**Kick-off: hollow joint actuator module, size 14**

Our customers build small collaborative robot arms and fit our modules into their own links. They want a complete joint (motor, reduction, brake and drive electronics) that arrives calibrated and bolts in unopened. We plan 1,500 a year. It is a mid-price product: cost matters, but after fit and accuracy.

**Ratings**
- 48 V supply; motor rated 60 W at 3,000 rpm; nominal reduction 50:1.
- Output 60 rpm, 6.8 N m continuous, 24 N m peak. It must survive 46 N m momentarily.
- 20 N m of tilting moment on the output.
- Repeatability within 2 arcminutes. The output angle is known at power-up, without homing.
- When power is cut at full speed, a 3 kg load 0.2 m from the axis stops within 45 degrees and is held.

**Fit**
- Fixed link: a 55 mm bore, 14 mm deep, ending in a shoulder with sixteen M2 threads on a 50.6 mm circle. The shoulder has an opening of 47 mm, and four pockets for screw heads between the threads, a quarter turn apart.
- Next link: a 43.4 mm pilot bore and sixteen M2 screws on a 49 mm circle. The screws already stand in the link when it is offered up.
- The two links' mounting faces are 23.5 mm apart.
- The space between the arm's covers is 76 mm long. Mass below 450 g.
- A clear passage along the axis for a 4.5 mm cable or air hose.

**Use**
- The output turns without end, and still passes 48 V at 3 A and EtherCAT to the next joint.
- The part exposed between the links meets IP54. Both ends lie inside closed, dry links.
- Customers must be able to change the electronics without opening the gear.

Processes and suppliers are open. Please show the main alternatives you considered, and give every target above a verdict.

# The design

## What the ratings ask of each piece

Continuous output is 6.8 N m × 6.28 rad/s = 43 W, which a 60 W motor gives if about 70% gets through the gear. The 46 N m overload passes through every joint between the two links, so I check screws and thin sections at that load. The 20 N m tilt falls on the output bearing. The axis must stay open, so everything on it is a ring.

## Choices that set the layout

| Question | Taken | Rejected, and why |
|---|---|---|
| Reduction | Strain wave gear | Two-stage planetary: 2 arcminutes at a 16.5 mm tooth radius is under 0.01 mm of total play |
| Form of the flexible gear | Hat, with its diaphragm turned outward | Cup: its bolted boss takes the brake's place. The brake then adds its own 9.1 mm, and 68.9 becomes 78 mm against 76 |
| Output bearing | One crossed roller row | Two radial ball rows in the same 8.8 mm ring stand about 4.4 mm apart: 20 N m loads each with 4.5 kN |
| Brake | Teeth, with a slip clutch | Friction disc: the rated load's 0.133 N m at the motor, on two faces at 13 mm radius and friction 0.3 needs 17 N, or 34 N with a margin of two. The coil that fits pulls about 14 N |
| Power to the next joint | Slip ring | Coiled harness: it limits the turns |

From the fixed end to the output end come the boards, encoder, motor, brake, gear with roller bearing, and slip ring.

## A hat gear with the brake inside it

The flexspline has 100 teeth of module 0.3 and the circular spline 102. The flexspline stands still and the circular spline is the output, so the ratio is 102/2 = 51. An oval cam lifts the teeth 0.27 mm at two opposite crests through a thin ball bearing.

The tube wall is 0.2 mm. The diaphragm thins to 0.1 mm between diameters 37 and 41. At 46 N m its shear is 46,000/(2π × 18.5² × 0.1) = 214 MPa. Bending adds an estimated 300 MPa at every turn of the cam, against a fatigue limit near 400 MPa. With the 112 MPa of shear at 24 N m it comes to √(300² + 3 × 112²) = 357 MPa; this needs a life test. Both pieces are tempered 42CrMo4.

The circular spline also carries the inner raceway. There are 54 rollers, alternately crossed. The most loaded one carries 20,000/(21.6 × 0.707 × 13.5) = 97 N, or about 1,450 MPa on the track's 1.4 mm wide face. Hardened races take 4,000 MPa at rest.

## Catching the rotor at full speed

Three springs push six dogs into a star wheel with six teeth, all 8 degrees wide. The wheel turns 360/6 − 2 × 8 = 44 degrees between dogs, 2.4 ms at 3,060 rpm. A load that falls while the brake releases cuts this to about 2.0 ms. About 3.7 N on a 5 g armature drops the dogs their 0.35 mm in 1.0 ms, so they catch. Nine dogs would leave 24 degrees, or about 1.1 ms with the load falling, and a missed catch would let the load fall on. The price is that each dog carries half as much again as one of nine, and that the held output can move 44/51 = 0.9 degrees between dogs.

A rigid catch would stop the rotor at once, and the swinging load's energy would hit the gear teeth. The wheel is therefore clamped by a disc spring and slips at 120 N × 0.15 × 10.5 mm × 2 faces = 0.38 N m, or 19 N m at the output. The spring isn't keyed: if it turns on its inner edge instead, at 8.1 mm, that falls to 17 N m. The price is that the brake doesn't hold the 24 N m peak.

## Three tubes on one axis

The rotor shaft has a 10.6 mm bore. In it turns the output tube, 10 mm outside and 8.8 mm inside, which brings the output's angle to the board end. In that stands a fixed wire tube, 8.4 mm outside, with a clear 5.4 mm bore and four grooves for the slip ring's wires.

A single-turn encoder on the motor alone leaves 51 possible output angles. I use a dual inductive encoder: two concentric target rings in one plane, one on the shaft and one on the output tube, with one head facing both.

## Torque through the small screws

An M2 screw of grade 12.9 clamps with about 1.4 kN. At friction 0.12:

- Fixed link, 16 screws at 25.3 mm radius: 68 N m.
- Output hub to circular spline, 12 at 20.8 mm: 42 N m.
- Cover to hub, 12 at 17.5 mm: 35 N m.
- Next link to cover, 16 at 24.5 mm: 66 N m.

All hold the 24 N m peak. Above 35 N m the cover relies on two dowels, and above 42 N m so does the hub. These dowels have no play: the holes in cover and circular spline are reamed to the hub's pins, and the three pieces stay together as a set.

The next link's screws enter keyholes in the cover's flange, and the link turns 9 degrees to clamp. Their heads lie in the gap between flange and fixed ring, where only a cut-down key fits. The fixed link's screws are longer than that gap, so they go in first, through the keyholes, with the brake lifted and the output turned until the two rings of holes line up.

## Materials and processes at 1,500 a year

This volume doesn't pay for casting tools, and most faces need machined fits anyway. Bar work suits almost everything.

| Pieces | Material | Process |
|---|---|---|
| Motor housing, board carrier | Aluminium 6061-T6 | Turned, milled, anodised |
| Output hub, cover, wire tube | Aluminium 7075-T6 | Turned, milled, anodised; cover's dowel holes then reamed to the hub's pins |
| Rotor shaft, output tube, spacer, brake cup | Aluminium 7075-T6 | Turned; shaft keyway milled, spacer hard anodised |
| Output encoder hub | Aluminium 6061-T6 | Turned |
| Flexspline | 42CrMo4 | Turned, hobbed, bore ground |
| Circular spline | 42CrMo4 | Turned, broached, race hardened and ground; dowel holes reamed to the hub's pins |
| Bearing outer ring, filling plug | 100Cr6 | Turned, hardened, ground together |
| Wave cam | 42CrMo4 | Turned, oval milled |
| Brake yoke / armature / hub | S235 / 16MnCr5 / C45 | Turned; armature's dogs milled and case-hardened; hub ground |
| Brake wheel, slinger | Spring steel, stainless for the slinger | Laser cut |
| Brake springs | Spring steel | Coiled |
| Shaft nut | 11SMnPb30 | Hexagon bar, threaded |
| Guard plate | Polycarbonate | Laser cut |
| Three boards | FR4 | Etched, placed, reflowed |

The processes shape the pieces. The hob needs 0.8 mm of run-out behind the flexspline's teeth. The broach needs the circular spline's bore opened to 34.6 mm behind its teeth. The flexspline's diaphragm is finished on a plug, because 0.1 mm doesn't support itself against a tool.

## What is bought

Ball bearings 6702, 6701 and 6700, rollers, pins, screws and most connectors are stock types. Motor, brake coil, flexible bearing, thin seals, disc spring, encoder and slip ring are made to order, since stock ones are too thick. That is a supply risk.

The motor gives 0.19 N m, 0.67 N m at peak. Through 51:1 at 70% that is 6.8 and 24 N m.

## Leads that plug in as the boards go on

Motor, brake, thermistor and slip ring leads end in upright plugs, and the encoder head carries its own. The power board meets them as it is set down, so no cable is folded under it. At the output, pins on the slip ring's case enter a small board with the next joint's terminals and EtherCAT socket. The socket is 2.95 mm high and lies in the 3 mm under the guard, so its plug enters from the board's edge. Each 48 V pole uses two 3 A pins; the ring carries 5 A, and a 4 A fuse protects the branch.

## Order of assembly and service

1. Fill the roller bearing through a radial hole; press in and pin the plug.
2. Fit upper bearing, brake yoke, stator and rotor in the housing.
3. Turn it over. Add spacer, springs, armature, disc spring, wheel, key, brake hub, cup and slinger.
4. Fit flexspline, cam with its bearing, and shaft nut.
5. Add roller bearing, output hub, lower bearing, output tube and its encoder ring, then slip ring with wire tube.
6. Fit carrier, power board and control board. Lay a bead of soft sealant in the 1 mm deep groove round the hub and push the cover over it, then add output board and guard.

The two main boards lift off after two screws and three posts; the gear stays closed. Four threaded holes jack the cover off.

## Verdict on each target

| Target | Verdict |
|---|---|
| Link interfaces | Met: 55 and 43.4 mm pilots, faces 23.5 mm apart, M2 circles of 50.6 and 49 mm, 14 mm in the bore, 46.4 mm through the 47 mm opening |
| Arrives calibrated, bolts in unopened | Bolting in is met, as all link screws are reached from outside. How the encoder is calibrated has still to be laid down before release |
| Length 76 mm | The module meets it with 68.9 mm; the wires at both ends share the other 7.1 mm. That their plugs and bends fit there isn't shown, and has to be laid out |
| Mass 450 g | Met by estimate: about 380 g |
| 4.5 mm passage | Met: 5.4 mm |
| 48 V, 60 W, 3,000 rpm | Ordered so: 0.19 N m × 314 rad/s = 60 W. The heating test named below must confirm it |
| Nominal 50:1 | Met as the gear's nominal ratio, 100/2. With the flexspline held the true ratio is 51; customers must enter 51 |
| 60 rpm | To be tested. A motor rated only to 3,000 rpm would give 3,000/51 = 58.8 rpm in continuous running, 2% short. This one is therefore ordered with a continuous rating of 0.19 N m at 3,060 rpm, which is 61 W and gives 3,060/51 = 60 rpm; its heating is to be tested there |
| 6.8 and 24 N m | To be tested: no reserve if efficiency falls below 70%; the motor would then need a longer stack |
| 46 N m | To be tested, with tooth skipping. Dowels without play keep cover and hub from shifting: even all 46 N m would press the cover's holes with only 46,000/(30.3 × 2 × 2.5) = 304 MPa, as the two pins stand 30.3 mm apart, where 7075 yields near 500. With 0.05 mm play the cover could shift 0.05/17.5 rad, 10 arcminutes, and the hub 0.05/20.8 rad, 8 arcminutes. The zero is to be checked after the test |
| 20 N m tilt | Met statically: 97 N on a roller, 190 N on a cover screw against 1.4 kN preload |
| 2 arcminutes | To be tested; the encoder resolves 0.04 |
| Angle at power-up | Met: the output has its own target ring, absolute over the whole turn |
| Stop within 45 degrees, and hold | To be tested, as both rest on friction. Holding has 17 to 19 against 5.9 N m. Stopping takes about 30 degrees: 12 while the brake releases (30 ms assumed), 17 to 20 slipping |
| Endless turning, 3 A and EtherCAT | Turning and 3 A met by the ratings of ring, pins and fuse; the EtherCAT link over this path is to be tested |
| IP54 between the links | Not met yet. A lip seal and three O-rings close the gear, and a bead of sealant closes the joint between cover and hub. The bead lies in the hub's groove, clear of the clamped faces, and must be renewed whenever the cover has been off. The seams to the two links, which the keyholes and screw holes reach, have no seal in the model yet; each needs one before the IP54 test and release |
| Electronics changed with the gear closed | Met: two screws and three posts free the main boards, three of each the output board |
| Mid price | Not costed; quotes are needed before release. The motor, encoder and slip ring, all made to order, the flexspline's diaphragm, held to 0.01 mm on each face, and the 54 hand-fed rollers are the likely cost drivers |

design.py (build123d, millimetres) builds the pieces and their assembly, and ends with product, the parts list, where each made piece names the folder of its shop programs. Its other words: bodies: what moves as one, the first standing still; joins: how the copies of a body hold; joints: a tree, each at 0 in the pose drawn; after: joints that move first; holds_by: the pair that keeps a setting, or hand, or load; stops: copies that meet at the end of a range; couples: gears, screws, belts and cables; springs: their two ends; cables: drawn only; order: each copy with the way it comes from, and how far; show: about six seconds of the product at work; stands: false if it is held, hung or bolted down; mounted: what a wall, door or bench holds; part_of: the larger machine; yearly: how many are made in a year; spec: the ratings, loads, sizes and flows of such a product; turn: leaves its place by turning; drives: what moves each axis; tools: tool points with their payload; tolerances: datums, sizes and fits that matter, by piece. Part 1 of 3:

FILE: design.py
"""Hollow robot joint, size 14, ratio 50: frameless motor, hat strain wave gear on a crossed roller
bearing, tooth brake on a slip clutch, two absolute encoders, slip ring and servo drive."""

import math

from build123d import *


# ---------------------------------------------------------------- levels along the axis, output end first
BOARD_T = 1.2
POST_H = 3
Z_GUARD, GUARD_T = 1, 1
Z_OUT_BOARD = Z_GUARD + GUARD_T + POST_H
Z_COVER = Z_OUT_BOARD + BOARD_T
Z_HUB = Z_COVER + 3  # the cover's end wall
Z_LAND, Z_RELIEF = 19.6, 22.4
Z_FLANGE, FLANGE_T = 23.7, 3
Z_NECK = Z_FLANGE + FLANGE_T
Z_BAND = Z_FLANGE + 9.5
Z_STEP = Z_BAND - 4
Z_SPLINE = Z_BAND - 0.2  # running gap under the fixed band
Z_BRIM = Z_BAND + 8.8
Z_SEAT = Z_BAND + 14  # the face that the fixed link bolts to
Z_HOUSING = Z_SEAT - 1.5
Z_CARRIER = Z_SEAT + 10.7
Z_POWER = Z_CARRIER + 1.4
Z_CONTROL = Z_POWER + BOARD_T + POST_H

# ---------------------------------------------------------------- fixed flange
OD = 55
MOUNT_R, MOUNT_N, MOUNT_D, MOUNT_ANGLE = 25.3, 16, 2.5, 7.5
CASE_SCREW_N, CASE_SCREW_ANGLE = 4, MOUNT_ANGLE + 180 / MOUNT_N
Z_CASE_THREAD = 37.8
PLUG_ANGLE = CASE_SCREW_ANGLE + 3 * 360 / MOUNT_N  # filling plug and the two dowels
DOWEL_D, DOWEL_L, Z_DOWEL, DOWEL_DRILL = 2, 10, 35.6, 1.8
PUNCH_D, BRIM_DOWEL_HOLE = 1.6, 2.1  # to drive a dowel out again; in the brim the dowels only clock
HOUSING_D = 46.4
BORE_D = 5.4
M2, M2_CLEAR, M16, M16_CLEAR = 2, 2.2, 1.6, 1.8
COARSE = {M2: 0.4, M16: 0.35}
EDGE, LEAD_IN = 0.15, 0.3
PRESS, BEARING_PRESS = 0.02, 0.01  # interference of pins and of ball bearings
DOWEL_SLIP_D = DOWEL_D + PRESS  # reamed to the free end of the hub's oversize dowels, without play
REGISTER = 0.01  # play of the spigots that centre the gear

# ---------------------------------------------------------------- output flange and barrel
BARREL_D, LAND_D, RELIEF_D, NECK_D = 43, 43.4, 41.8, 37.6
STEP_D = 46.2
KEYHOLE_R, KEYHOLE_N, KEYHOLE_D, KEYHOLE_SLOT, KEYHOLE_TURN = 24.5, 16, 5, 2.4, 9
COVER_SCREW_R, COVER_SCREW_N, COVER_SCREW_ANGLE = 17.5, 12, 15
JACK_ANGLES, COVER_DOWEL_ANGLES = (90, 210, 270, 330), (30, 150)  # six holes between the screws; the dowels let the cover on one way only
EAR_R, EAR_N, EAR_W = 16.5, 6, 4.2
GUARD_POST_N, GUARD_POST_ANGLE = 3, 60
COVER_BORE, COVER_OPENING = 39.6, 28.6
HUB_SCREW_R, HUB_SCREW_N, HUB_SCREW_ANGLE, HUB_SINK_D, HUB_SINK = 20.8, 12, 7.5, 4, 2
HUB_DOWEL_ANGLES, SHORT_DOWEL_L = (22.5, 172.5), 6
COVER_DOWEL_DEPTH, HUB_DOWEL_DEPTH = 3.5, 3  # in the hub, and in the circular spline
FLUTE_D, FLUTE_R = 6.35, 21.95  # screwdriver ways along the hub
HUB_THREAD, HUB_THREAD_CORE = 3.9, 4.6  # blind, for the cover and for the slip ring
Z_HUB_WALL, Z_HUB_FLOOR = 22.2, 27.8
HUB_BORE = 30.05

# ---------------------------------------------------------------- strain wave gear
FLEX_TEETH, RING_TEETH = 100, 102
MODULE, PRESSURE_ANGLE = 0.3, 25
RATIO = RING_TEETH / (RING_TEETH - FLEX_TEETH)  # with the flexspline held, the ring turns with the motor
LIFT = 0.27  # of the cam's two crests; the tube cones, so that its mouth lifts 0.32 and the back of its teeth 0.23
SHIFTS = (5, 5.4)  # at the mouth and where the teeth run out: this taper undoes the coning, and the whole face bears without play
FLEX_BORE, FLEX_WALL_D, FLEX_TIP_D = 31.6, 32, 33.05
RING_TIP_D, RING_ROOT_D, RING_RELIEF_D = FLEX_TIP_D + 0.04, 33.76, 34.6
RING_GAP_TIP_W, RING_GAP_ROOT_W = 0.6, 0.15  # cam, bearing and splines are paired by selection
Z_TEETH, TEETH_W = 30.9, 3.6
Z_TEETH_END = Z_TEETH + TEETH_W + 0.8
# The diaphragm lies in the middle of the brim, for a long tube, and is thinnest halfway out: it bends with 300 MPa, where the steel lasts at 400.
Z_DIAPHRAGM, DIAPHRAGM_T, DIAPHRAGM_THIN = 43.7, 0.1, (37, 41)
KNEE_T, KNEE_R, KNEE_END_D = 0.16, 0.6, 33.4
BRIM_T, BRIM_R, BRIM_BORE = 0.13, 0.4, 46  # the brim's bore centres the roller bearing from below and the motor housing from above
CORD, CORD_ROOM = 0.6, 0.46  # the O-rings, and the depth of their seats
BRIM_SEAL_D = 47.5
SPIGOT_D, Z_HUB_POCKET = 36.8, Z_TEETH - CORD_ROOM
WAVE_BEARING_W, WAVE_BALL_D, WAVE_BALL_N = 3.5, 2.38, 23
CAM_D, Z_CAM, CAM_W = 24, Z_TEETH + 0.1, WAVE_BEARING_W + 0.05
Z_CAM_LIP, Z_CAM_TOP = Z_CAM - 0.6, Z_CAM + CAM_W
SLINGER_D, SLINGER_T = 26.4, 0.3

# ---------------------------------------------------------------- crossed roller bearing
RACE_D, Z_RACE = 43.2, 39.35
ROLLER_D, ROLLER_L, ROLLER_N = 2.5, 2.4, 54  # a full set
VEE = 1.77  # half the diagonal of the square track; the rollers are graded to it for a light preload
RACE_GAP = 0.4  # from the pitch circle to each ring
VEE_RELIEF_W, VEE_RELIEF = 0.8, 1.7
Z_RACE_STEP, Z_RACE_TOP, Z_RACE_LIP = 37.1, 41.4, Z_DIAPHRAGM - 0.3
SEAL_ID, SEAL_OD, SEAL_W = 45, 47, 2.5
SEAL_SHOULDER_D, Z_SEAL_SEAT = 45.6, Z_BAND + SEAL_W + 0.1
PLUG_D, PLUG_ENDS = 3.3, (RACE_D / 2 + RACE_GAP, OD / 2 - 0.1)
SPLINE_THREAD, SPLINE_THREAD_CORE = 2.8, 3.4

# ---------------------------------------------------------------- motor and its shaft
STATOR_D, STATOR_BORE, STACK, END_TURN = 43, 29, 7, 1.8
STATOR_SEAT_D = STATOR_D + 0.05
SLOTS, POLES, TOOTH_W, TOOTH_ANGLE = 18, 20, 2.6, 10
ROTOR_D, ROTOR_BORE, ROTOR_L = 28.4, 24, 7.4
Z_STATOR = 47
Z_ROTOR = Z_STATOR + (STACK - ROTOR_L) / 2
TIE_R, TIE_N, NOTCH_W = 20.6, 3, 1.9  # screws of the carrier, which also key the stator
LEAD_ANGLE = TOOTH_ANGLE + 300  # where the brake's leads rise
Z_FLOOR, FLOOR_T = Z_DIAPHRAGM + 0.5, 1
LEDGE_D, BOSS_D, Z_BOSS = 38, 23, 49.9
LEAD_SLOT_W, LEAD_SLOT = 1.6, (12.4, 13.6)  # through the floor, where the brake's yoke covers it
LEAD_GROOVE_DEPTH, LEAD_GROOVE_TO, LEAD_RISE_R, LEAD_RISE_D = 0.5, 19.45, 20.5, 1.8
UPPER_BEARING, Z_UPPER_BEARING = (15, 21, 4), Z_FLOOR + FLOOR_T  # 6702
LOWER_BEARING, Z_LOWER_BEARING = (12, 18, 4), Z_HUB_FLOOR - 4  # 6701
TUBE_BEARING, Z_TUBE_BEARING = (10, 15, 4), 50.9  # 6700
SHAFT_BORE, SHAFT_D, SHOULDER_D, ROTOR_COLLAR_D, THREAD_RELIEF_D = 10.6, 15, 16.6, 25.6, 13.2
NUT_M, NUT_PITCH, NUT_H, NUT_AF = 14, 0.5, 2.3, 11 / 16 * IN  # stock hexagon bar
KEY_W, KEY_L, KEY_FLOOR_R, KEYWAY_TOP_R = 2, 6, 6.3, 8.5  # DIN 6885 AB 2 x 2; its round end leads into the keyways
Z_KEY = Z_CAM_LIP + 0.1
WASHER_H, WASHER_SQUEEZE = 1, 0.3  # its room, and how much taller it is drawn

# ---------------------------------------------------------------- tooth brake
# The wheel turns 44 degrees between two dogs: 2.4 ms at 3060 rpm, and the dogs drop from its teeth into the gaps in 1 ms.
BRAKE_TEETH, BRAKE_TOOTH_ARC = 6, 8
WHEEL_D, WHEEL_ROOT_D, WHEEL_BORE, WHEEL_T = 28, 23.2, 16.3, 0.91
DOG_ID, DOG_OD, DOG_H, SEAT_RING_ID = 24, 28.2, 1.1, 23  # the dogs stand on a ring, which seats on the wheel
# The caught wheel slips between hub and disc spring at 0.38 N m (120 N, friction 0.15): 19 N m at the output.
CLUTCH_D, CLUTCH_T, CLUTCH_LAND_D = 22.4, 0.5, 18
DISC_BORE, DISC_T, DISC_H, DISC_SQUEEZE = 16.2, 0.4, 0.53, 0.2  # its fitted height, and how much taller it is drawn
Z_BRAKE_HUB = Z_CAM_TOP + SLINGER_T
CUP_D, CUP_BORE, CUP_FLOOR, CUP_SEAL_D, CUP_PRESS, Z_CUP = 30.6, 28.7, 0.7, 22, 0.08, Z_BRAKE_HUB + 0.25
Z_WHEEL = Z_CUP + CUP_FLOOR + 0.3 + CLUTCH_T
Z_DISC = Z_WHEEL + WHEEL_T
ARMATURE_D, ARMATURE_BORE, ARMATURE_T, STROKE, DOG_BITE = 29.4, 18, 1.2, 0.65, 0.35
SEAT_RING_H = DOG_H - DOG_BITE
Z_ARMATURE = Z_DISC + SEAT_RING_H
Z_CUP_STEP = Z_ARMATURE - 0.4
Z_YOKE = Z_ARMATURE + ARMATURE_T + STROKE
BRAKE_D, BRAKE_BORE = 29.8, 17.2
COIL_ID, COIL_OD, COIL_DEPTH, COIL_L, COIL_OHMS = 19.8, 23.4, 3.3, 3.2, 21
POLE_RECESS, POLE_RIM_D = 0.05, 28.8  # the armature lands on a narrow rim, and doesn't cling when the coil is off
GUIDE_R, GUIDE_N, GUIDE_SLOT_W = 13.2, 3, 2.1
GUIDE_ANGLE, YOKE_SCREW_ANGLE, SPRING_ANGLE = LEAD_ANGLE + 30, LEAD_ANGLE + 60, LEAD_ANGLE + 90
YOKE_SCREW_R = GUIDE_R
SPRING_D, SPRING_WIRE, SPRING_POCKET_D, SPRING_POCKET = 2, 0.25, 2.2, 3.3
SPRING_FITTED, SPRING_FREE, SPRING_COILS = SPRING_POCKET + STROKE, 5.1, 8  # together 3.2 N shut, 5 N lifted

# ---------------------------------------------------------------- encoder, tubes and slip ring
MOTOR_RING, OUTPUT_RING, RING_T = (21.6, 28), (13, 19.4), 0.8
HEAD_D, HEAD_T, HEAD_GAP = 28.6, 0.8, 0.5
Z_SPOKES, Z_SPOKE_TOP = 58.2, 59
Z_HEAD = Z_SPOKES - HEAD_T
Z_RINGS = Z_HEAD - HEAD_GAP - RING_T
Z_SHAFT_TOP = Z_RINGS + RING_T
Z_ENCODER_HUB, Z_OUT_TUBE_TOP, HUB_PRESS = Z_TUBE_BEARING + TUBE_BEARING[2] + 0.1, Z_SHAFT_TOP - 0.3, 0.03
OUT_TUBE_BORE, TUBE_FLANGE_D, TUBE_FLANGE_T = 8.8, 29.5, 1.2
Z_OUT_TUBE = Z_HUB_WALL - TUBE_FLANGE_T
SLIP_D, SLIP_L, SLIP_BORE = 30, 11.5, 7
Z_SLIP = Z_OUT_TUBE - SLIP_L
SLIP_SCREW_R, SLIP_SCREW_ANGLES = 12, (60, 180, 290)  # uneven, so that its pins stand one way only
WIRE_TUBE_D, Z_WIRE_TUBE, Z_WIRE_SHOULDER = 8.4, 3, Z_OUT_TUBE - 0.2
TUBE_FLAT_R, TUBE_FLAT_L, TUBE_PLAY = 3.8, 2.4, 0.04  # the flat keeps the tube from turning in the carrier
GROOVE_N, GROOVE_ANGLE, GROOVE_W, GROOVE_FLOOR_R = 4, 45, 2.4, 3.15
FEED_R, FEED_PLUG, FEED_PLUG_L = 3.68, (2, 1.27, 0.4), 4  # pins, pitch, pin
GLUE = 0.03

# ---------------------------------------------------------------- board carrier
CARRIER_D = 44.8
CARRIER_POCKET_D, CARRIER_WELL_D, CARRIER_RIM_ID, CARRIER_BOSS_D, BOSS_FLAT_R = 41.4, 28.8, 37.6, 11, 5
Z_CARRIER_RIM, Z_CARRIER_FOOT, Z_CARRIER_FLOOR, Z_CARRIER_BOSS, Z_TIE_SEAT = 55.7, 56.4, 57.5, 57.2, 56.7
SPOKE_W, POST_PAD_D, POCKET_CORNER_R, TIE_NOTCH_W = 3, 5, 1.7, 3.4
HEAD_ROOM = Z_CARRIER - Z_TIE_SEAT + 0.2
LEAD_PLUG_R, MOTOR_PLUG_ANGLE, MOTOR_PLUG, SIGNAL_PLUG = 19, 90, (3, 2.54, 1), (4, 1.27, 0.4)  # pins, pitch, pin
PLUG_W, PLUG_FOOT, WINDOW_PLAY, Z_PLUG_TOP = 2.2, (18.5, 21), 0.3, Z_POWER - 0.4
ENCODER_PLUG_R, ENCODER_PLUG_ANGLE, ENCODER_PLUG = 11, 190, (4, 1.27, 0.4)
ENCODER_CHIP, ENCODER_CHIPS_AT = 3, [(10.5, 220), (10.5, 245)]  # radius and angle
SOCKET_H = 2.2
Z_PIN_TIPS = Z_POWER + BOARD_T + SOCKET_H - 0.3

# ---------------------------------------------------------------- boards
BOARD_D, POWER_HOLE_D, CONTROL_HOLE_D = 45.2, 5.8, 8
POST_R, POST_N, POST_ANGLE, POST_AF = 19.5, 3, 270, 3
CUT_X, CUT_Y, FRONT_Y, TAB_W, CUT_R = -6.9, -10, -15.1, 5.7, 1
FLAT_R, FLAT_ANGLES = 21.9, (13, 47)
PROBE_ANGLE, PROBE_NOTCH_R, PROBE_NOTCH_W = 65.6, 20.1, 4.4
CAPACITOR_AT = (-11.4, -13.6)
TERMINALS_AT = [(-5.1, -19.2, 90), (5.2, -17.1, 0)]  # x, y, angle: plus and return
BUS_SOCKETS_AT = [(-15.6, -7.1), (-6.9, -7.1)]  # JST GH, four ways
STACK_AT, STACK_WAYS, STACK_PITCH = [(-18, -2.5), (18, -2.5)], 8, 0.8
OUT_BOARD_D, OUT_HOLE_D, GUARD_HOLE_D = 30, 7.8, 10
OUT_TERMINALS_AT = [(9.1, -5.7, 90), (9.1, -1.8, 90)]
OUT_SOCKET_AT = (10.6, 90)  # radius and angle of the JST SH socket
OUT_PIN_R, OUT_PIN_ANGLE, OUT_PIN_STEP, OUT_FEED_ANGLE = 7, 236, 12.3, 35
OUT_PIN_D, RECEPTACLE_D, RECEPTACLE_H = 0.5, 1.2, 2.6
GUARD_NOTCH_X, GUARD_NOTCH_Y = 6, (-7.9, 0.8)
WINDOW_R, WINDOW_ARC = (6, 9.6), 68

UP = (Align.CENTER, Align.CENTER, Align.MIN)
DOWN = (Align.CENTER, Align.CENTER, Align.MAX)


def polar(r, angle, across=0):
    """The point r out along angle, and `across` to the left of that line."""
    a = math.radians(angle)
    return r * math.cos(a) - across * math.sin(a), r * math.sin(a) + across * math.cos(a)


def angles(count, start=0):
    return [(start + k * 360 / count) % 360 for k in range(count)]


def row(count, pitch):
    return [(k - (count - 1) / 2) * pitch for k in range(count)]


def corner(d, z, c=0, r=0):
    """A corner of a turned outline: diameter, level, and its chamfer or radius."""
    return d, z, c, r


def half_section(corners, base=0):
    """The sketch of a turned outline, with the level `base` as the piece's z = 0."""
    corners = [corner(*c) for c in corners]
    with BuildSketch() as sketch:
        with BuildLine():
            Polyline(*[(d / 2, z - base) for d, z, _, _ in corners], close=True)
        make_face()
        for d, z, c, r in corners:
            vertex = sketch.vertices().sort_by_distance((d / 2, z - base))[0]
            if c:
                chamfer(vertex, c)
            if r:
                fillet(vertex, r)
    return Plane.XZ * sketch.sketch


def vee(side):
    """One half of the rollers' square track, from below: side 1 in the outer ring, -1 in the inner."""
    mouth, neck = VEE - RACE_GAP, VEE_RELIEF_W / 2
    steps = [(RACE_GAP, -mouth), (VEE - neck, -neck), (VEE_RELIEF, -neck), (VEE_RELIEF, neck), (VEE - neck, neck), (RACE_GAP, mouth)]
    return [(RACE_D + 2 * side * out, Z_RACE + up) for out, up in steps]


def toothed(count, d0, w0, d1, w1):
    """Outline of straight-flanked teeth, w0 wide at diameter d0 and w1 wide at d1."""
    return [polar(math.sqrt(d * d - w * w) / 2, a, side * w / 2) for a in angles(count, 180 / count)
            for d, w, side in ((d0, w0, -1), (d1, w1, -1), (d1, w1, 1), (d0, w0, 1))]


def flatted(d, flat_r):
    """A round with a flat toward -x."""
    with BuildSketch() as outline:
        Circle(d / 2)
        with Locations((-flat_r, 0)):
            Rectangle(d, d, align=(Align.MAX, Align.CENTER), mode=Mode.SUBTRACT)
    return outline.sketch


def wedges(count, start, arc, r):
    """Corners of equal wedges that meet on the axis."""
    return [[(0, 0), polar(r, a - arc / 2), polar(r, a + arc / 2)] for a in angles(count, start)]


# ================================================================ fixed link

HOUSING = [
    (UPPER_BEARING[1], Z_FLOOR, LEAD_IN), (BRIM_BORE - REGISTER, Z_FLOOR, LEAD_IN),
    (BRIM_BORE - REGISTER, Z_HOUSING), (OD, Z_HOUSING, EDGE), (OD, Z_SEAT, EDGE), (HOUSING_D, Z_SEAT), (HOUSING_D, Z_CARRIER, EDGE),
    (STATOR_SEAT_D, Z_CARRIER, LEAD_IN), (STATOR_SEAT_D, Z_STATOR), (LEDGE_D, Z_STATOR), (LEDGE_D, Z_UPPER_BEARING),
    (BOSS_D, Z_UPPER_BEARING), (BOSS_D, Z_BOSS), (UPPER_BEARING[1] - 1.4, Z_BOSS),
    (UPPER_BEARING[1] - 1.4, Z_UPPER_BEARING + UPPER_BEARING[2]), (UPPER_BEARING[1], Z_UPPER_BEARING + UPPER_BEARING[2])]
Z_LEAD_GROOVE = Z_UPPER_BEARING - LEAD_GROOVE_DEPTH


def make_motor_housing():
    with BuildPart() as housing:
        revolve(half_section(HOUSING, Z_HOUSING), Axis.Z)
        with PolarLocations(MOUNT_R, MOUNT_N, MOUNT_ANGLE):
            Hole(MOUNT_D / 2)
        with PolarLocations(MOUNT_R, CASE_SCREW_N, CASE_SCREW_ANGLE):
            Hole(M2_CLEAR / 2)
        with Locations((0, 0, Z_CARRIER - Z_HOUSING)):  # M1.6 for the carrier, and room in the rim for the heads
            with PolarLocations(TIE_R, TIE_N, TOOTH_ANGLE):
                CounterBoreHole(M16 / 2, TIE_NOTCH_W / 2, HEAD_ROOM)
        with PolarLocations(YOKE_SCREW_R, GUIDE_N, YOKE_SCREW_ANGLE):  # for the brake's screws
            Hole(M16_CLEAR / 2)
        with BuildSketch(Plane.XY.offset(Z_FLOOR - Z_HOUSING)):  # the brake's leads come through the floor
            with PolarLocations(sum(LEAD_SLOT) / 2, 1, LEAD_ANGLE):
                SlotCenterToCenter(LEAD_SLOT[1] - LEAD_SLOT[0], LEAD_SLOT_W)
        extrude(amount=FLOOR_T, mode=Mode.SUBTRACT)
        with BuildSketch(Plane.XY.offset(Z_LEAD_GROOVE - Z_HOUSING)):  # and pass under the windings
            with PolarLocations((LEAD_SLOT[1] + LEAD_GROOVE_TO) / 2, 1, LEAD_ANGLE):
                SlotCenterToCenter(LEAD_GROOVE_TO - LEAD_SLOT[1], LEAD_SLOT_W)
            with PolarLocations(LEAD_RISE_R, 1, LEAD_ANGLE):
                Circle(LEAD_RISE_D / 2)
        extrude(amount=Z_STATOR - Z_LEAD_GROOVE, mode=Mode.SUBTRACT)
    return housing.part


# In the joint the cam bends the hat's toothed end outward at two crests, into the ring's teeth. It is drawn round, as it is cut
FLEXSPLINE = [
    (FLEX_BORE - PRESS, Z_TEETH, EDGE), (FLEX_TIP_D, Z_TEETH, 0.1), (FLEX_TIP_D, Z_TEETH + TEETH_W), (FLEX_WALL_D, Z_TEETH_END),
    (FLEX_WALL_D, Z_DIAPHRAGM, 0, KNEE_R), (BRIM_BORE, Z_DIAPHRAGM, 0, BRIM_R), (BRIM_BORE, Z_BRIM + CORD_ROOM), (BRIM_SEAL_D, Z_BRIM + CORD_ROOM),
    (BRIM_SEAL_D, Z_BRIM), (OD, Z_BRIM, EDGE), (OD, Z_HOUSING, EDGE), (BRIM_SEAL_D, Z_HOUSING), (BRIM_SEAL_D, Z_HOUSING - CORD_ROOM),
    (BRIM_BORE, Z_HOUSING - CORD_ROOM), (BRIM_BORE, Z_DIAPHRAGM + BRIM_T, 0, BRIM_R), *[(d, Z_DIAPHRAGM + DIAPHRAGM_T) for d in DIAPHRAGM_THIN[::-1]],
    (KNEE_END_D, Z_DIAPHRAGM + KNEE_T), (FLEX_BORE - PRESS, Z_DIAPHRAGM + KNEE_T, 0, KNEE_R + KNEE_T)]


def hobbed_teeth(shift):
    """Outline of the flexspline's teeth where the hob stands at this shift."""
    angle = math.radians(PRESSURE_ANGLE)

    def width(d):
        there = math.acos(MODULE * FLEX_TEETH * math.cos(angle) / d)
        return d * ((math.pi / 2 + 2 * shift * math.tan(angle)) / FLEX_TEETH + math.tan(angle) - angle - math.tan(there) + there)

    root, tip = MODULE * (FLEX_TEETH + 2 * shift - 2.5), FLEX_TIP_D + 0.02
    return toothed(FLEX_TEETH, root, width(root), tip, width(tip))


def make_flexspline():
    with BuildPart() as teeth:
        for level, shift in zip((Z_TEETH, Z_TEETH_END), SHIFTS):
            with BuildSketch(Plane.XY.offset(level - Z_BRIM)):
                Polygon(*hobbed_teeth(shift), align=None)
        loft(ruled=True)
        with Locations((0, 0, Z_TEETH_END - Z_BRIM)):
            Cylinder(OD, Z_SEAT - Z_TEETH_END, align=UP)
    with BuildPart() as hat:
        revolve(half_section(FLEXSPLINE, Z_BRIM), Axis.Z)
        add(teeth.part, mode=Mode.INTERSECT)
        with PolarLocations(MOUNT_R, MOUNT_N, MOUNT_ANGLE):
            Hole(MOUNT_D / 2)
        with PolarLocations(MOUNT_R, CASE_SCREW_N, CASE_SCREW_ANGLE):
            Hole(M2_CLEAR / 2)
        with PolarLocations(MOUNT_R, 2, PLUG_ANGLE):  # dowels
            Hole(BRIM_DOWEL_HOLE / 2)
    return hat.part


OUTER_RING = [
    (SEAL_OD, Z_BAND, 0.2), (OD, Z_BAND, EDGE), (OD, Z_BRIM, EDGE), (BRIM_BORE - REGISTER, Z_BRIM), (BRIM_BORE - REGISTER, Z_RACE_LIP, LEAD_IN),
    (RACE_D + 2 * RACE_GAP, Z_RACE_LIP), *vee(1)[::-1], (RACE_D + 2 * RACE_GAP, Z_RACE_STEP + 0.2),
    (SEAL_SHOULDER_D, Z_RACE_STEP + 0.2), (SEAL_SHOULDER_D, Z_SEAL_SEAT), (SEAL_OD, Z_SEAL_SEAT)]


def make_bearing_outer_ring():
    with BuildPart() as ring:
        revolve(half_section(OUTER_RING, Z_BAND), Axis.Z)
        with PolarLocations(MOUNT_R, MOUNT_N, MOUNT_ANGLE):
            Hole(MOUNT_D / 2)
        with Locations((0, 0, Z_BRIM - Z_BAND)):  # M2 for the housing screws
            with PolarLocations(MOUNT_R, CASE_SCREW_N, CASE_SCREW_ANGLE):
                CounterBoreHole(M2 / 2, M2_CLEAR / 2, Z_BRIM - Z_CASE_THREAD)
            with PolarLocations(MOUNT_R, 2, PLUG_ANGLE):  # for the dowels
                CounterBoreHole(DOWEL_DRILL / 2, DOWEL_D / 2, Z_BRIM - Z_DOWEL, Z_BRIM - Z_DOWEL + 0.6)
                Hole(PUNCH_D / 2)
        with Locations(Plane((*polar(OD / 2, PLUG_ANGLE), Z_RACE - Z_BAND), z_dir=(*polar(1, PLUG_ANGLE), 0))):  # filling hole
            CounterSinkHole(PLUG_D / 2, PLUG_D / 2 + LEAD_IN, OD / 4, 90)
    return ring.part


def make_filling_plug():
    """Lies along x with its origin on the joint's axis. Its inner end carries the raceway, which is ground with the plug pinned in its ring."""
    with BuildPart() as plug:
        with BuildSketch(Plane.YZ.offset(PLUG_ENDS[0])):
            Circle((PLUG_D + BEARING_PRESS) / 2)
        extrude(amount=PLUG_ENDS[1] - PLUG_ENDS[0])
        chamfer(plug.edges().sort_by(Axis.X)[-1], EDGE)
        chamfer(plug.edges().sort_by(Axis.X)[0], EDGE)
        revolve(half_section([(RACE_D, Z_RACE - VEE), (RACE_D + 2 * VEE, Z_RACE), (RACE_D, Z_RACE + VEE)], Z_RACE), Axis.Z, mode=Mode.SUBTRACT)
        with Locations((MOUNT_R, 0)):
            Hole(DOWEL_D / 2)
    return plug.part


CARRIER_CORE_D = 2 * TUBE_FLAT_R - 0.2  # as turned, before the bore with its flat
CARRIER = [
    (CARRIER_CORE_D, Z_CARRIER_BOSS), (CARRIER_BOSS_D, Z_CARRIER_BOSS), (CARRIER_BOSS_D, Z_SPOKES), (CARRIER_WELL_D, Z_SPOKES),
    (CARRIER_WELL_D, Z_CARRIER_FOOT), (CARRIER_RIM_ID, Z_CARRIER_FOOT), (CARRIER_RIM_ID, Z_CARRIER_RIM), (STATOR_D, Z_CARRIER_RIM, LEAD_IN),
    (STATOR_D, Z_CARRIER), (CARRIER_D, Z_CARRIER),
    (CARRIER_D, Z_POWER, EDGE), (2 * POST_R - POST_PAD_D, Z_POWER), (2 * POST_R - POST_PAD_D, Z_SPOKE_TOP), (CARRIER_CORE_D, Z_SPOKE_TOP)]
TUBE_SEAT = (WIRE_TUBE_D + TUBE_PLAY, TUBE_FLAT_R + TUBE_PLAY / 2)


def plug_length(pins):
    return pins[0] * pins[1] + 0.8


PLUG_PLACES = [(LEAD_PLUG_R, angle, (plug_length(pins) + WINDOW_PLAY, PLUG_W + WINDOW_PLAY)) for angle, pins in ((MOTOR_PLUG_ANGLE, MOTOR_PLUG), (LEAD_ANGLE, SIGNAL_PLUG))]


def carrier_pockets():
    """Room for the parts under the power board, between three spokes."""
    with BuildSketch() as pockets:
        Circle(CARRIER_POCKET_D / 2)
        Circle(CARRIER_BOSS_D / 2, mode=Mode.SUBTRACT)
        with PolarLocations(POST_R / 2, POST_N, POST_ANGLE):
            Rectangle(POST_R, SPOKE_W, mode=Mode.SUBTRACT)
        with PolarLocations(POST_R, POST_N, POST_ANGLE):
            Circle(POST_PAD_D / 2, mode=Mode.SUBTRACT)
        fillet(pockets.vertices(), POCKET_CORNER_R)
    return pockets.sketch


def make_board_carrier():
    """Drops over the motor's two plugs and the end of the wire tube, and lifts off again."""
    floor, seat = (Plane.XY.offset(level - Z_CARRIER) for level in (Z_CARRIER_FLOOR, Z_TIE_SEAT))
    with BuildPart() as carrier:
        revolve(half_section(CARRIER, Z_CARRIER), Axis.Z)
        extrude(floor * carrier_pockets(), amount=Z_POWER - Z_CARRIER_FLOOR, dir=(0, 0, 1), mode=Mode.SUBTRACT)
        with BuildSketch(seat):  # notches for the screw heads
            with PolarLocations(TIE_R + 2, TIE_N, TOOTH_ANGLE):
                SlotCenterToCenter(4, TIE_NOTCH_W)
        extrude(amount=Z_POWER - Z_TIE_SEAT, mode=Mode.SUBTRACT)
        with BuildSketch(floor):  # windows for the two plugs
            for r, angle, window in PLUG_PLACES:
                with PolarLocations(r, 1, angle):
                    SlotOverall(*window, rotation=90)
            with PolarLocations(TIE_R + 2, TIE_N, TOOTH_ANGLE):  # open slots for the screws
                SlotCenterToCenter(4, M16_CLEAR)
        extrude(amount=Z_CARRIER_RIM - Z_CARRIER_FLOOR, mode=Mode.SUBTRACT)
        extrude(flatted(*TUBE_SEAT), amount=Z_POWER - Z_CARRIER, both=True, mode=Mode.SUBTRACT)
        with Locations((-BOSS_FLAT_R, 0, Z_SPOKES - Z_CARRIER)):  # a flat on the boss clocks the encoder's head
            Box(1, CARRIER_BOSS_D / 2, Z_SPOKES - Z_CARRIER_BOSS, align=(Align.MAX, Align.CENTER, Align.MAX), mode=Mode.SUBTRACT)
        with PolarLocations(POST_R, POST_N, POST_ANGLE):
            Hole(M2 / 2)
    return carrier.part


WIRE_TUBE = [(BORE_D, Z_WIRE_TUBE, 0.2), (SLIP_BORE - GLUE, Z_WIRE_TUBE, 0.2), (SLIP_BORE - GLUE, Z_WIRE_SHOULDER),
             (WIRE_TUBE_D, Z_WIRE_SHOULDER), (WIRE_TUBE_D, Z_SPOKE_TOP, 0.5), (BORE_D, Z_SPOKE_TOP, 0.2)]


def make_wire_tube():
    """Stands still and lines the bore. Each of its grooves takes one pair of the slip ring's wires, potted, and their plug."""
    length = Z_SPOKE_TOP - Z_WIRE_SHOULDER + GROOVE_W
    with BuildPart() as tube:
        revolve(half_section(WIRE_TUBE, Z_WIRE_TUBE), Axis.Z)
        for angle in angles(GROOVE_N, GROOVE_ANGLE):
            with BuildSketch(Plane((*polar(GROOVE_FLOOR_R, angle), Z_WIRE_SHOULDER - Z_WIRE_TUBE + length / 2), (0, 0, 1), (*polar(1, angle), 0))):
                SlotCenterToCenter(length, GROOVE_W)
            extrude(amount=2, mode=Mode.SUBTRACT)
        with Locations((-TUBE_FLAT_R, 0, Z_SPOKE_TOP - Z_WIRE_TUBE)):
            Box(1, WIRE_TUBE_D, TUBE_FLAT_L, align=(Align.MAX, Align.CENTER, Align.MAX), mode=Mode.SUBTRACT)
    return tube.part


# ================================================================ output link

CIRCULAR_SPLINE = [
    (RING_TIP_D, Z_TEETH, 0.1), (SPIGOT_D - REGISTER, Z_TEETH, 0.2), (SPIGOT_D - REGISTER, Z_SPLINE), (SEAL_ID, Z_SPLINE, LEAD_IN), (SEAL_ID, Z_RACE_STEP, EDGE),
    (RACE_D - 2 * RACE_GAP, Z_RACE_STEP), *vee(-1), (RACE_D - 2 * RACE_GAP, Z_RACE_TOP, EDGE), (RING_RELIEF_D, Z_RACE_TOP, EDGE),
    (RING_RELIEF_D, Z_TEETH_END), (RING_TIP_D, Z_TEETH + TEETH_W)]
RING_GAPS = toothed(RING_TEETH, RING_TIP_D - 0.02, RING_GAP_TIP_W, RING_ROOT_D, RING_GAP_ROOT_W)


def make_circular_spline():  # in one piece with the roller bearing's inner race
    with BuildPart() as ring:
        revolve(half_section(CIRCULAR_SPLINE, Z_SPLINE), Axis.Z)
        with BuildSketch(Plane.XY.offset(Z_TEETH - Z_SPLINE)):
            Polygon(*RING_GAPS, align=None)
        extrude(amount=Z_TEETH_END - Z_TEETH, mode=Mode.SUBTRACT)
        with PolarLocations(HUB_SCREW_R, HUB_SCREW_N, HUB_SCREW_ANGLE):
            Cylinder(M2 / 2, SPLINE_THREAD, align=UP, mode=Mode.SUBTRACT)
            Cylinder((M2 - COARSE[M2]) / 2, SPLINE_THREAD_CORE, align=UP, mode=Mode.SUBTRACT)
        with Locations(*[polar(HUB_SCREW_R, a) for a in HUB_DOWEL_ANGLES]):
            Cylinder(DOWEL_SLIP_D / 2, HUB_DOWEL_DEPTH + 0.2, align=UP, mode=Mode.SUBTRACT)
            Cylinder(DOWEL_DRILL / 2, HUB_DOWEL_DEPTH + 0.8, align=UP, mode=Mode.SUBTRACT)
    return ring.part


HUB_PILOT_D, HUB_LAND = COVER_BORE - 0.03, 5
HUB = [
    (HUB_BORE, Z_HUB, LEAD_IN), (HUB_PILOT_D, Z_HUB, 0.5), (HUB_PILOT_D, Z_HUB + HUB_LAND + 1), (NECK_D, Z_HUB + HUB_LAND + 2.5),
    (NECK_D, Z_FLANGE - 2), (HUB_PILOT_D, Z_FLANGE - 0.5), (HUB_PILOT_D, Z_NECK - 1.5), (NECK_D, Z_NECK), (NECK_D, Z_STEP),
    (STEP_D, Z_STEP, EDGE), (STEP_D, Z_SPLINE, EDGE), (SPIGOT_D, Z_SPLINE, LEAD_IN), (SPIGOT_D, Z_HUB_POCKET), (RING_RELIEF_D, Z_HUB_POCKET),
    (HUB_BORE, Z_HUB_FLOOR), (LOWER_BEARING[1], Z_HUB_FLOOR), (LOWER_BEARING[1], Z_HUB_WALL, LEAD_IN), (HUB_BORE, Z_HUB_WALL)]


def make_output_hub():
    with BuildPart() as hub:
        revolve(half_section(HUB, Z_HUB), Axis.Z)
        with PolarLocations(FLUTE_R, HUB_SCREW_N, HUB_SCREW_ANGLE):
            Cylinder(FLUTE_D / 2, Z_NECK - Z_HUB, align=UP, mode=Mode.SUBTRACT)
        with Locations((0, 0, Z_STEP - Z_HUB)):  # sunk screws and two dowels into the circular spline
            with PolarLocations(HUB_SCREW_R, HUB_SCREW_N, HUB_SCREW_ANGLE):
                Cylinder(HUB_SINK_D / 2, HUB_SINK, rotation=(0, 0, 180), align=UP, mode=Mode.SUBTRACT)
                Cylinder(M2_CLEAR / 2, Z_SPLINE - Z_STEP, align=UP, mode=Mode.SUBTRACT)
            with Locations(*[polar(HUB_SCREW_R, a) for a in HUB_DOWEL_ANGLES]):
                Cylinder(DOWEL_D / 2, Z_SPLINE - Z_STEP, align=UP, mode=Mode.SUBTRACT)
        for level, r, places in ((Z_HUB, COVER_SCREW_R, angles(COVER_SCREW_N, COVER_SCREW_ANGLE)), (Z_HUB_WALL, SLIP_SCREW_R, SLIP_SCREW_ANGLES)):
            with Locations(*[(*polar(r, a), level - Z_HUB) for a in places]):  # M2 for the cover and the slip ring
                Cylinder(M2 / 2, HUB_THREAD, align=UP, mode=Mode.SUBTRACT)
                Cylinder((M2 - COARSE[M2]) / 2, HUB_THREAD_CORE, align=UP, mode=Mode.SUBTRACT)
        with Locations(*[polar(COVER_SCREW_R, a) for a in COVER_DOWEL_ANGLES]):  # for the cover's dowels
            Cylinder(DOWEL_D / 2, COVER_DOWEL_DEPTH, align=UP, mode=Mode.SUBTRACT)
            Cylinder(DOWEL_DRILL / 2, COVER_DOWEL_DEPTH + 0.6, align=UP, mode=Mode.SUBTRACT)
    return hub.part


COVER = [
    (COVER_OPENING, Z_COVER, EDGE), (BARREL_D, Z_COVER, 1), (BARREL_D, Z_LAND), (LAND_D, Z_LAND + 0.2), (LAND_D, Z_RELIEF), (RELIEF_D, Z_RELIEF),
    (RELIEF_D, Z_FLANGE), (OD, Z_FLANGE, EDGE), (OD, Z_NECK, EDGE), (COVER_BORE, Z_NECK, LEAD_IN), (COVER_BORE, Z_HUB), (COVER_OPENING, Z_HUB)]


def make_output_cover():
    with BuildPart() as cover:
        revolve(half_section(COVER, Z_COVER), Axis.Z)
        with BuildSketch(Plane.XY.offset(Z_FLANGE - Z_COVER)):  # keyholes for the next link's M2 screws
            with PolarLocations(KEYHOLE_R, KEYHOLE_N):
                Circle(KEYHOLE_D / 2)
            with PolarLocations(0, KEYHOLE_N):
                SlotArc(Edge.make_circle(KEYHOLE_R, start_angle=0, end_angle=KEYHOLE_TURN), KEYHOLE_SLOT)
        extrude(amount=FLANGE_T, mode=Mode.SUBTRACT)
        with PolarLocations(COVER_SCREW_R, COVER_SCREW_N, COVER_SCREW_ANGLE):
            Hole(M2_CLEAR / 2)
        with Locations(*[polar(COVER_SCREW_R, a) for a in JACK_ANGLES]):  # M2, to jack the cover off its pilot
            Hole(M2 / 2)
        with Locations(*[polar(COVER_SCREW_R, a) for a in COVER_DOWEL_ANGLES]):
            Hole(DOWEL_SLIP_D / 2)
        with PolarLocations(EAR_R, EAR_N):  # M2 under the output board's ears
            Hole(M2 / 2)
    return cover.part


OUT_TUBE = [
    (OUT_TUBE_BORE, Z_OUT_TUBE, 0.1), (TUBE_FLANGE_D, Z_OUT_TUBE, EDGE), (TUBE_FLANGE_D, Z_HUB_WALL, EDGE), (LOWER_BEARING[1] - REGISTER, Z_HUB_WALL),
    (LOWER_BEARING[1] - REGISTER, Z_LOWER_BEARING - WASHER_H, EDGE), (TUBE_BEARING[0], Z_LOWER_BEARING - WASHER_H, 0, 0.4),
    (TUBE_BEARING[0], Z_OUT_TUBE_TOP, 0.2), (OUT_TUBE_BORE, Z_OUT_TUBE_TOP, 0.1)]


def make_output_tube():  # brings the output's angle up to its encoder
    with BuildPart() as tube:
        revolve(half_section(OUT_TUBE, Z_OUT_TUBE), Axis.Z)
        with Locations(*[polar(SLIP_SCREW_R, a) for a in SLIP_SCREW_ANGLES]):
            Hole(M2_CLEAR / 2)
    return tube.part


OUTPUT_ENCODER_HUB = [
    (TUBE_BEARING[0] - HUB_PRESS, Z_ENCODER_HUB, 0.2), (11.6, Z_ENCODER_HUB), (11.6, Z_RINGS - 0.7), (OUTPUT_RING[1], Z_RINGS - 0.7), (OUTPUT_RING[1], Z_RINGS),
    (OUTPUT_RING[0] - GLUE, Z_RINGS), (OUTPUT_RING[0] - GLUE, Z_SHAFT_TOP, 0.2), (OUT_TUBE_BORE + 0.4, Z_SHAFT_TOP), (OUT_TUBE_BORE + 0.4, Z_OUT_TUBE_TOP),
    (TUBE_BEARING[0] - HUB_PRESS, Z_OUT_TUBE_TOP)]


def make_output_encoder_hub():
    """A light press fit; for service the tube is pushed out of it."""
    with BuildPart() as hub:
        revolve(half_section(OUTPUT_ENCODER_HUB, Z_ENCODER_HUB), Axis.Z)
    return hub.part


def guard_outline():
    """Keeps the arm's wiring off the output board."""
    with BuildSketch() as outline:
        Circle(OUT_BOARD_D / 2)
        with PolarLocations(EAR_R - 2, GUARD_POST_N, GUARD_POST_ANGLE):
            SlotCenterToCenter(4, EAR_W)
        with Locations((GUARD_NOTCH_X, GUARD_NOTCH_Y[0])):
            RectangleRounded(OUT_BOARD_D / 2, GUARD_NOTCH_Y[1] - GUARD_NOTCH_Y[0], 0.8, align=Align.MIN, mode=Mode.SUBTRACT)
        Circle(GUARD_HOLE_D / 2, mode=Mode.SUBTRACT)
        with PolarLocations(EAR_R, GUARD_POST_N, GUARD_POST_ANGLE):
            Circle(M2_CLEAR / 2, mode=Mode.SUBTRACT)
        with BuildSketch(mode=Mode.SUBTRACT) as window:  # over the solder joints of the bus pins
            with BuildLine():
                inner, outer = [CenterArc((0, 0), r, OUT_PIN_ANGLE - WINDOW_ARC / 2, WINDOW_ARC) for r in WINDOW_R]
                Line(inner @ 0, outer @ 0)
                Line(inner @ 1, outer @ 1)
            make_face()
            fillet(window.vertices(), 0.6)
    return outline.sketch


def make_guard_plate():
    with BuildPart() as guard:
        extrude(guard_outline(), amount=GUARD_T)
    return guard.part


# ================================================================ rotor and brake

Z_BEARING_TOP = Z_UPPER_BEARING + UPPER_BEARING[2]
Z_THREAD_END, Z_CAM_SEAT = Z_CAM_LIP + 0.1, Z_CAM_LIP + 1.4
SHAFT = [
    (SHAFT_BORE, Z_LOWER_BEARING, 0.1), (LOWER_BEARING[0] + BEARING_PRESS, Z_LOWER_BEARING, LEAD_IN), (LOWER_BEARING[0] + BEARING_PRESS, Z_HUB_FLOOR), (NUT_M, Z_HUB_FLOOR, LEAD_IN),
    (NUT_M, Z_THREAD_END), (THREAD_RELIEF_D, Z_THREAD_END), (THREAD_RELIEF_D, Z_CAM_SEAT), (SHAFT_D - REGISTER, Z_CAM_SEAT, 0.2), (SHAFT_D - REGISTER, Z_UPPER_BEARING - 0.6),
    (SHAFT_D, Z_UPPER_BEARING - 0.3), (SHAFT_D, Z_BEARING_TOP), (SHOULDER_D, Z_BEARING_TOP), (SHOULDER_D, Z_BOSS + 0.4), (ROTOR_BORE - GLUE, Z_BOSS + 0.4, LEAD_IN),
    (ROTOR_BORE - GLUE, Z_ROTOR + ROTOR_L), (ROTOR_COLLAR_D, Z_ROTOR + ROTOR_L), (ROTOR_COLLAR_D, Z_RINGS - 0.8), (MOTOR_RING[1], Z_RINGS - 0.8), (MOTOR_RING[1], Z_RINGS),
    (MOTOR_RING[0] - GLUE, Z_RINGS), (MOTOR_RING[0] - GLUE, Z_SHAFT_TOP, 0.2), (OUTPUT_RING[1] + 0.8, Z_SHAFT_TOP), (OUTPUT_RING[1] + 0.8, Z_ENCODER_HUB),
    (TUBE_BEARING[1] - BEARING_PRESS, Z_ENCODER_HUB, LEAD_IN), (TUBE_BEARING[1] - BEARING_PRESS, Z_TUBE_BEARING),
    (TUBE_BEARING[1] - 1.4, Z_TUBE_BEARING), (TUBE_BEARING[1] - 1.4, Z_TUBE_BEARING - 0.3), (SHAFT_BORE, Z_TUBE_BEARING - 0.3)]
KEYWAY_ENDS = (Z_HUB_FLOOR - KEY_W / 2, Z_KEY + KEY_L + 0.1)


def make_rotor_shaft():
    with BuildPart() as shaft:
        revolve(half_section(SHAFT, Z_LOWER_BEARING), Axis.Z)
        with BuildSketch(Plane((KEY_FLOOR_R, 0, sum(KEYWAY_ENDS) / 2 - Z_LOWER_BEARING), (0, 0, 1), (1, 0, 0))):
            SlotCenterToCenter(KEYWAY_ENDS[1] - KEYWAY_ENDS[0], KEY_W)
        extrude(amount=KEY_W, mode=Mode.SUBTRACT)
    return shaft.part


CAM_LIP_D = 25.6  # the flexible bearing's inner ring lies between this lip and the slinger
CAM_RADII = ((CAM_D + PRESS) / 2 + LIFT, (CAM_D + PRESS) / 2 - LIFT)
CAM_BLANK = [(SHAFT_D, Z_CAM_LIP, 0.2), (CAM_LIP_D, Z_CAM_LIP, EDGE), (CAM_LIP_D, Z_CAM_TOP), (SHAFT_D, Z_CAM_TOP, LEAD_IN)]


def make_wave_cam():
    """The oval is finish milled in tempered steel, since the shop grinds only rounds."""
    with BuildPart() as cam:
        revolve(half_section(CAM_BLANK, Z_CAM), Axis.Z)
        with BuildSketch():
            Circle(CAM_LIP_D)
            Ellipse(*CAM_RADII, mode=Mode.SUBTRACT)
        extrude(amount=CAM_W, mode=Mode.SUBTRACT)
        Box(KEYWAY_TOP_R, KEY_W, 3 * CAM_W, align=(Align.MIN, Align.CENTER, Align.CENTER), mode=Mode.SUBTRACT)
    return cam.part


NUT_D = NUT_AF / math.cos(math.radians(30)) + 0.02
NUT = [(NUT_M, 0), (NUT_D, 0, 0.4), (NUT_D, NUT_H, 0.4), (NUT_M, NUT_H)]


def make_shaft_nut():
    """Clamps cam, slinger, brake hub, spacer and bearing against the shaft's shoulder; set with thread lock, which also seals the keyway."""
    with BuildPart() as nut:
        revolve(half_section(NUT), Axis.Z)
        with BuildSketch():
            RegularPolygon(NUT_AF / 2, 6, major_radius=False)
        extrude(amount=NUT_H, mode=Mode.INTERSECT)
    return nut.part


def slinger_outline():
    """Keeps the flexible bearing on the cam, and throws the grease back from the brake's seal."""
    with BuildSketch() as outline:
        Circle(SLINGER_D / 2)
        Circle(SHAFT_D / 2 + 0.1, mode=Mode.SUBTRACT)
        Rectangle(KEYWAY_TOP_R, KEY_W + 0.2, align=(Align.MIN, Align.CENTER), mode=Mode.SUBTRACT)
    return outline.sketch


def make_slinger():
    with BuildPart() as slinger:
        extrude(slinger_outline(), amount=SLINGER_T)
    return slinger.part


BRAKE_HUB = [(SHAFT_D + 0.02, Z_BRAKE_HUB), (CLUTCH_LAND_D, Z_BRAKE_HUB, 0.2), (CLUTCH_LAND_D, Z_WHEEL - CLUTCH_T), (CLUTCH_D, Z_WHEEL - CLUTCH_T),
             (CLUTCH_D, Z_WHEEL), (SHAFT_D + 0.02, Z_WHEEL, 0.2)]


def make_brake_hub():
    """The wheel slips on its flange, and the seal runs on its neck."""
    with BuildPart() as hub:
        revolve(half_section(BRAKE_HUB, Z_BRAKE_HUB), Axis.Z)
        Box(KEYWAY_TOP_R, KEY_W, KEY_L, align=(Align.MIN, Align.CENTER, Align.CENTER), mode=Mode.SUBTRACT)
    return hub.part


SPACER_NOSE_D, SPACER_COLLAR_D, Z_SPACER_COLLAR = DISC_BORE - 0.1, 17.4, Z_DISC + DISC_H
SPACER = [(SHAFT_D + 0.03, Z_WHEEL), (SPACER_NOSE_D, Z_WHEEL, 0.1), (SPACER_NOSE_D, Z_SPACER_COLLAR), (SPACER_COLLAR_D, Z_SPACER_COLLAR),
          (SPACER_COLLAR_D, Z_SPACER_COLLAR + 1), (SHOULDER_D, Z_SPACER_COLLAR + 1), (SHOULDER_D, Z_UPPER_BEARING), (SHAFT_D + 0.03, Z_UPPER_BEARING, EDGE)]


def make_shaft_spacer():
    """Its nose centres the brake wheel, and its collar loads the disc spring."""
    with BuildPart() as spacer:
        revolve(half_section(SPACER, Z_WHEEL), Axis.Z)
    return spacer.part

def wheel_outline():
    with BuildSketch() as outline:
        Circle(WHEEL_ROOT_D / 2)
        for wedge in wedges(BRAKE_TEETH, GUIDE_ANGLE, BRAKE_TOOTH_ARC, WHEEL_D):
            Polygon(*wedge, align=None)
        Circle(WHEEL_D / 2, mode=Mode.INTERSECT)
        fillet(outline.vertices().filter_by(lambda v: math.hypot(v.X, v.Y) < DOG_ID / 2), 0.3)
        Circle(WHEEL_BORE / 2, mode=Mode.SUBTRACT)
    return outline.sketch


def make_brake_wheel():
    with BuildPart() as wheel:
        extrude(wheel_outline(), amount=WHEEL_T)
    return wheel.part


ARMATURE = [(ARMATURE_BORE, 0), (SEAT_RING_ID, 0), (SEAT_RING_ID, -SEAT_RING_H), (DOG_ID, -SEAT_RING_H), (DOG_ID, -DOG_H), (DOG_OD, -DOG_H), (DOG_OD, 0),
            (ARMATURE_D, 0), (ARMATURE_D, ARMATURE_T), (ARMATURE_BORE, ARMATURE_T)]
DOG_GAP_ARC = 360 / BRAKE_TEETH - BRAKE_TOOTH_ARC


def make_brake_armature():
    """Closed, it seats on the wheel's teeth, so the dogs always bite to their full height."""
    with BuildPart() as armature:
        revolve(half_section(ARMATURE), Axis.Z)
        with BuildSketch(Plane.XY.offset(-SEAT_RING_H)):  # gaps between the dogs
            for wedge in wedges(BRAKE_TEETH, GUIDE_ANGLE, DOG_GAP_ARC, DOG_OD):
                Polygon(*wedge, align=None)
        extrude(amount=-DOG_BITE, mode=Mode.SUBTRACT)
        with BuildSketch():  # forks for the guide pins
            with PolarLocations(GUIDE_R + 0.9, GUIDE_N, GUIDE_ANGLE):
                SlotCenterToCenter(2, GUIDE_SLOT_W)
        extrude(amount=ARMATURE_T, both=True, mode=Mode.SUBTRACT)
    return armature.part


CUP = [(CUP_SEAL_D, Z_CUP, EDGE), (CUP_D, Z_CUP, LEAD_IN), (CUP_D, Z_FLOOR), (BRAKE_D + LEAD_IN, Z_FLOOR), (BRAKE_D - CUP_PRESS, Z_FLOOR - 2 * LEAD_IN),
       (BRAKE_D - CUP_PRESS, Z_CUP_STEP), (CUP_BORE, Z_CUP_STEP), (CUP_BORE, Z_CUP + CUP_FLOOR), (CUP_SEAL_D, Z_CUP + CUP_FLOOR)]


def make_brake_cup():
    """With its seal it keeps the brake dry and the brake's dust out of the gear. Its step keeps the armature on the guide pins until the nut is on."""
    with BuildPart() as cup:
        revolve(half_section(CUP, Z_CUP), Axis.Z)
    return cup.part


Z_YOKE_TOP = Z_UPPER_BEARING - 0.1
YOKE = [(BRAKE_BORE, Z_YOKE + POLE_RECESS), (POLE_RIM_D, Z_YOKE + POLE_RECESS), (POLE_RIM_D, Z_YOKE), (BRAKE_D, Z_YOKE, EDGE),
        (BRAKE_D, Z_FLOOR, EDGE), (UPPER_BEARING[1] - 0.03, Z_FLOOR), (UPPER_BEARING[1] - 0.03, Z_YOKE_TOP, 0.2),
        (UPPER_BEARING[1] - 1.6, Z_YOKE_TOP), (UPPER_BEARING[1] - 1.6, Z_FLOOR + 0.4), (BRAKE_BORE, Z_FLOOR + 0.4)]
YOKE_SLOT, YOKE_SLOT_DEPTH = (11.5, GUIDE_R), 1.2


def make_brake_yoke():
    """Its spigot also shuts the upper bearing in. The guide pins are pressed flush with its back, where the housing's floor backs them."""
    with BuildPart() as yoke:
        revolve(half_section(YOKE, Z_YOKE), Axis.Z)
        with BuildSketch():
            Circle(COIL_OD / 2)
            Circle(COIL_ID / 2, mode=Mode.SUBTRACT)
        extrude(amount=COIL_DEPTH, mode=Mode.SUBTRACT)
        with Locations((0, 0, Z_FLOOR - Z_YOKE)), PolarLocations(GUIDE_R, GUIDE_N, GUIDE_ANGLE):
            CounterSinkHole(DOWEL_D / 2, DOWEL_D / 2 + LEAD_IN, counter_sink_angle=90)
        with PolarLocations(YOKE_SCREW_R, GUIDE_N, YOKE_SCREW_ANGLE):
            Hole(M16 / 2)
        with PolarLocations(GUIDE_R, GUIDE_N, SPRING_ANGLE):
            Cylinder(SPRING_POCKET_D / 2, SPRING_POCKET, align=UP, mode=Mode.SUBTRACT)
        with BuildSketch(Plane.XY.offset(Z_FLOOR - Z_YOKE)):  # way out for the coil's leads
            with PolarLocations(sum(YOKE_SLOT) / 2, 1, LEAD_ANGLE):
                SlotCenterToCenter(YOKE_SLOT[1] - YOKE_SLOT[0], LEAD_SLOT_W)
        extrude(amount=-YOKE_SLOT_DEPTH, mode=Mode.SUBTRACT)
    return yoke.part


def make_brake_spring():
    with BuildPart() as spring:
        Cylinder(SPRING_D / 2, SPRING_FITTED, align=UP)
        Hole(SPRING_D / 2 - SPRING_WIRE)
    return spring.part


# ================================================================ circuit boards

MOTOR_PINS = [polar(LEAD_PLUG_R, MOTOR_PLUG_ANGLE, t) for t in row(*MOTOR_PLUG[:2])]
SIGNAL_PINS = [polar(LEAD_PLUG_R, LEAD_ANGLE, t) for t in row(*SIGNAL_PLUG[:2])]
ENCODER_PINS = [polar(ENCODER_PLUG_R, ENCODER_PLUG_ANGLE, t) for t in row(*ENCODER_PLUG[:2])]
FEED_PINS = [polar(FEED_R, a, t) for a in angles(GROOVE_N, GROOVE_ANGLE) for t in row(*FEED_PLUG[:2])]  # two bus pairs, then two pins for each pole
OUT_BUS_PINS, OUT_FEED_PINS = ([polar(OUT_PIN_R, angle + step) for step in row(4, OUT_PIN_STEP)] for angle in (OUT_PIN_ANGLE, OUT_FEED_ANGLE))
MOTOR_PIN_HOLE, SIGNAL_PIN_HOLE, RECEPTACLE_HOLE = 1.2, 0.6, 0.7


def power_board_outline():
    with BuildSketch() as outline:
        Circle(BOARD_D / 2)
        Circle(POWER_HOLE_D / 2, mode=Mode.SUBTRACT)
    return outline.sketch


def make_power_board():
    with BuildPart() as board:
        extrude(power_board_outline(), amount=BOARD_T)
        with PolarLocations(POST_R, POST_N, POST_ANGLE):
            Hole(M2_CLEAR / 2)
        for pins, d in ((MOTOR_PINS, MOTOR_PIN_HOLE), (SIGNAL_PINS + ENCODER_PINS + FEED_PINS, SIGNAL_PIN_HOLE)):
            with Locations(*pins):
                Hole(d / 2)
    return board.part
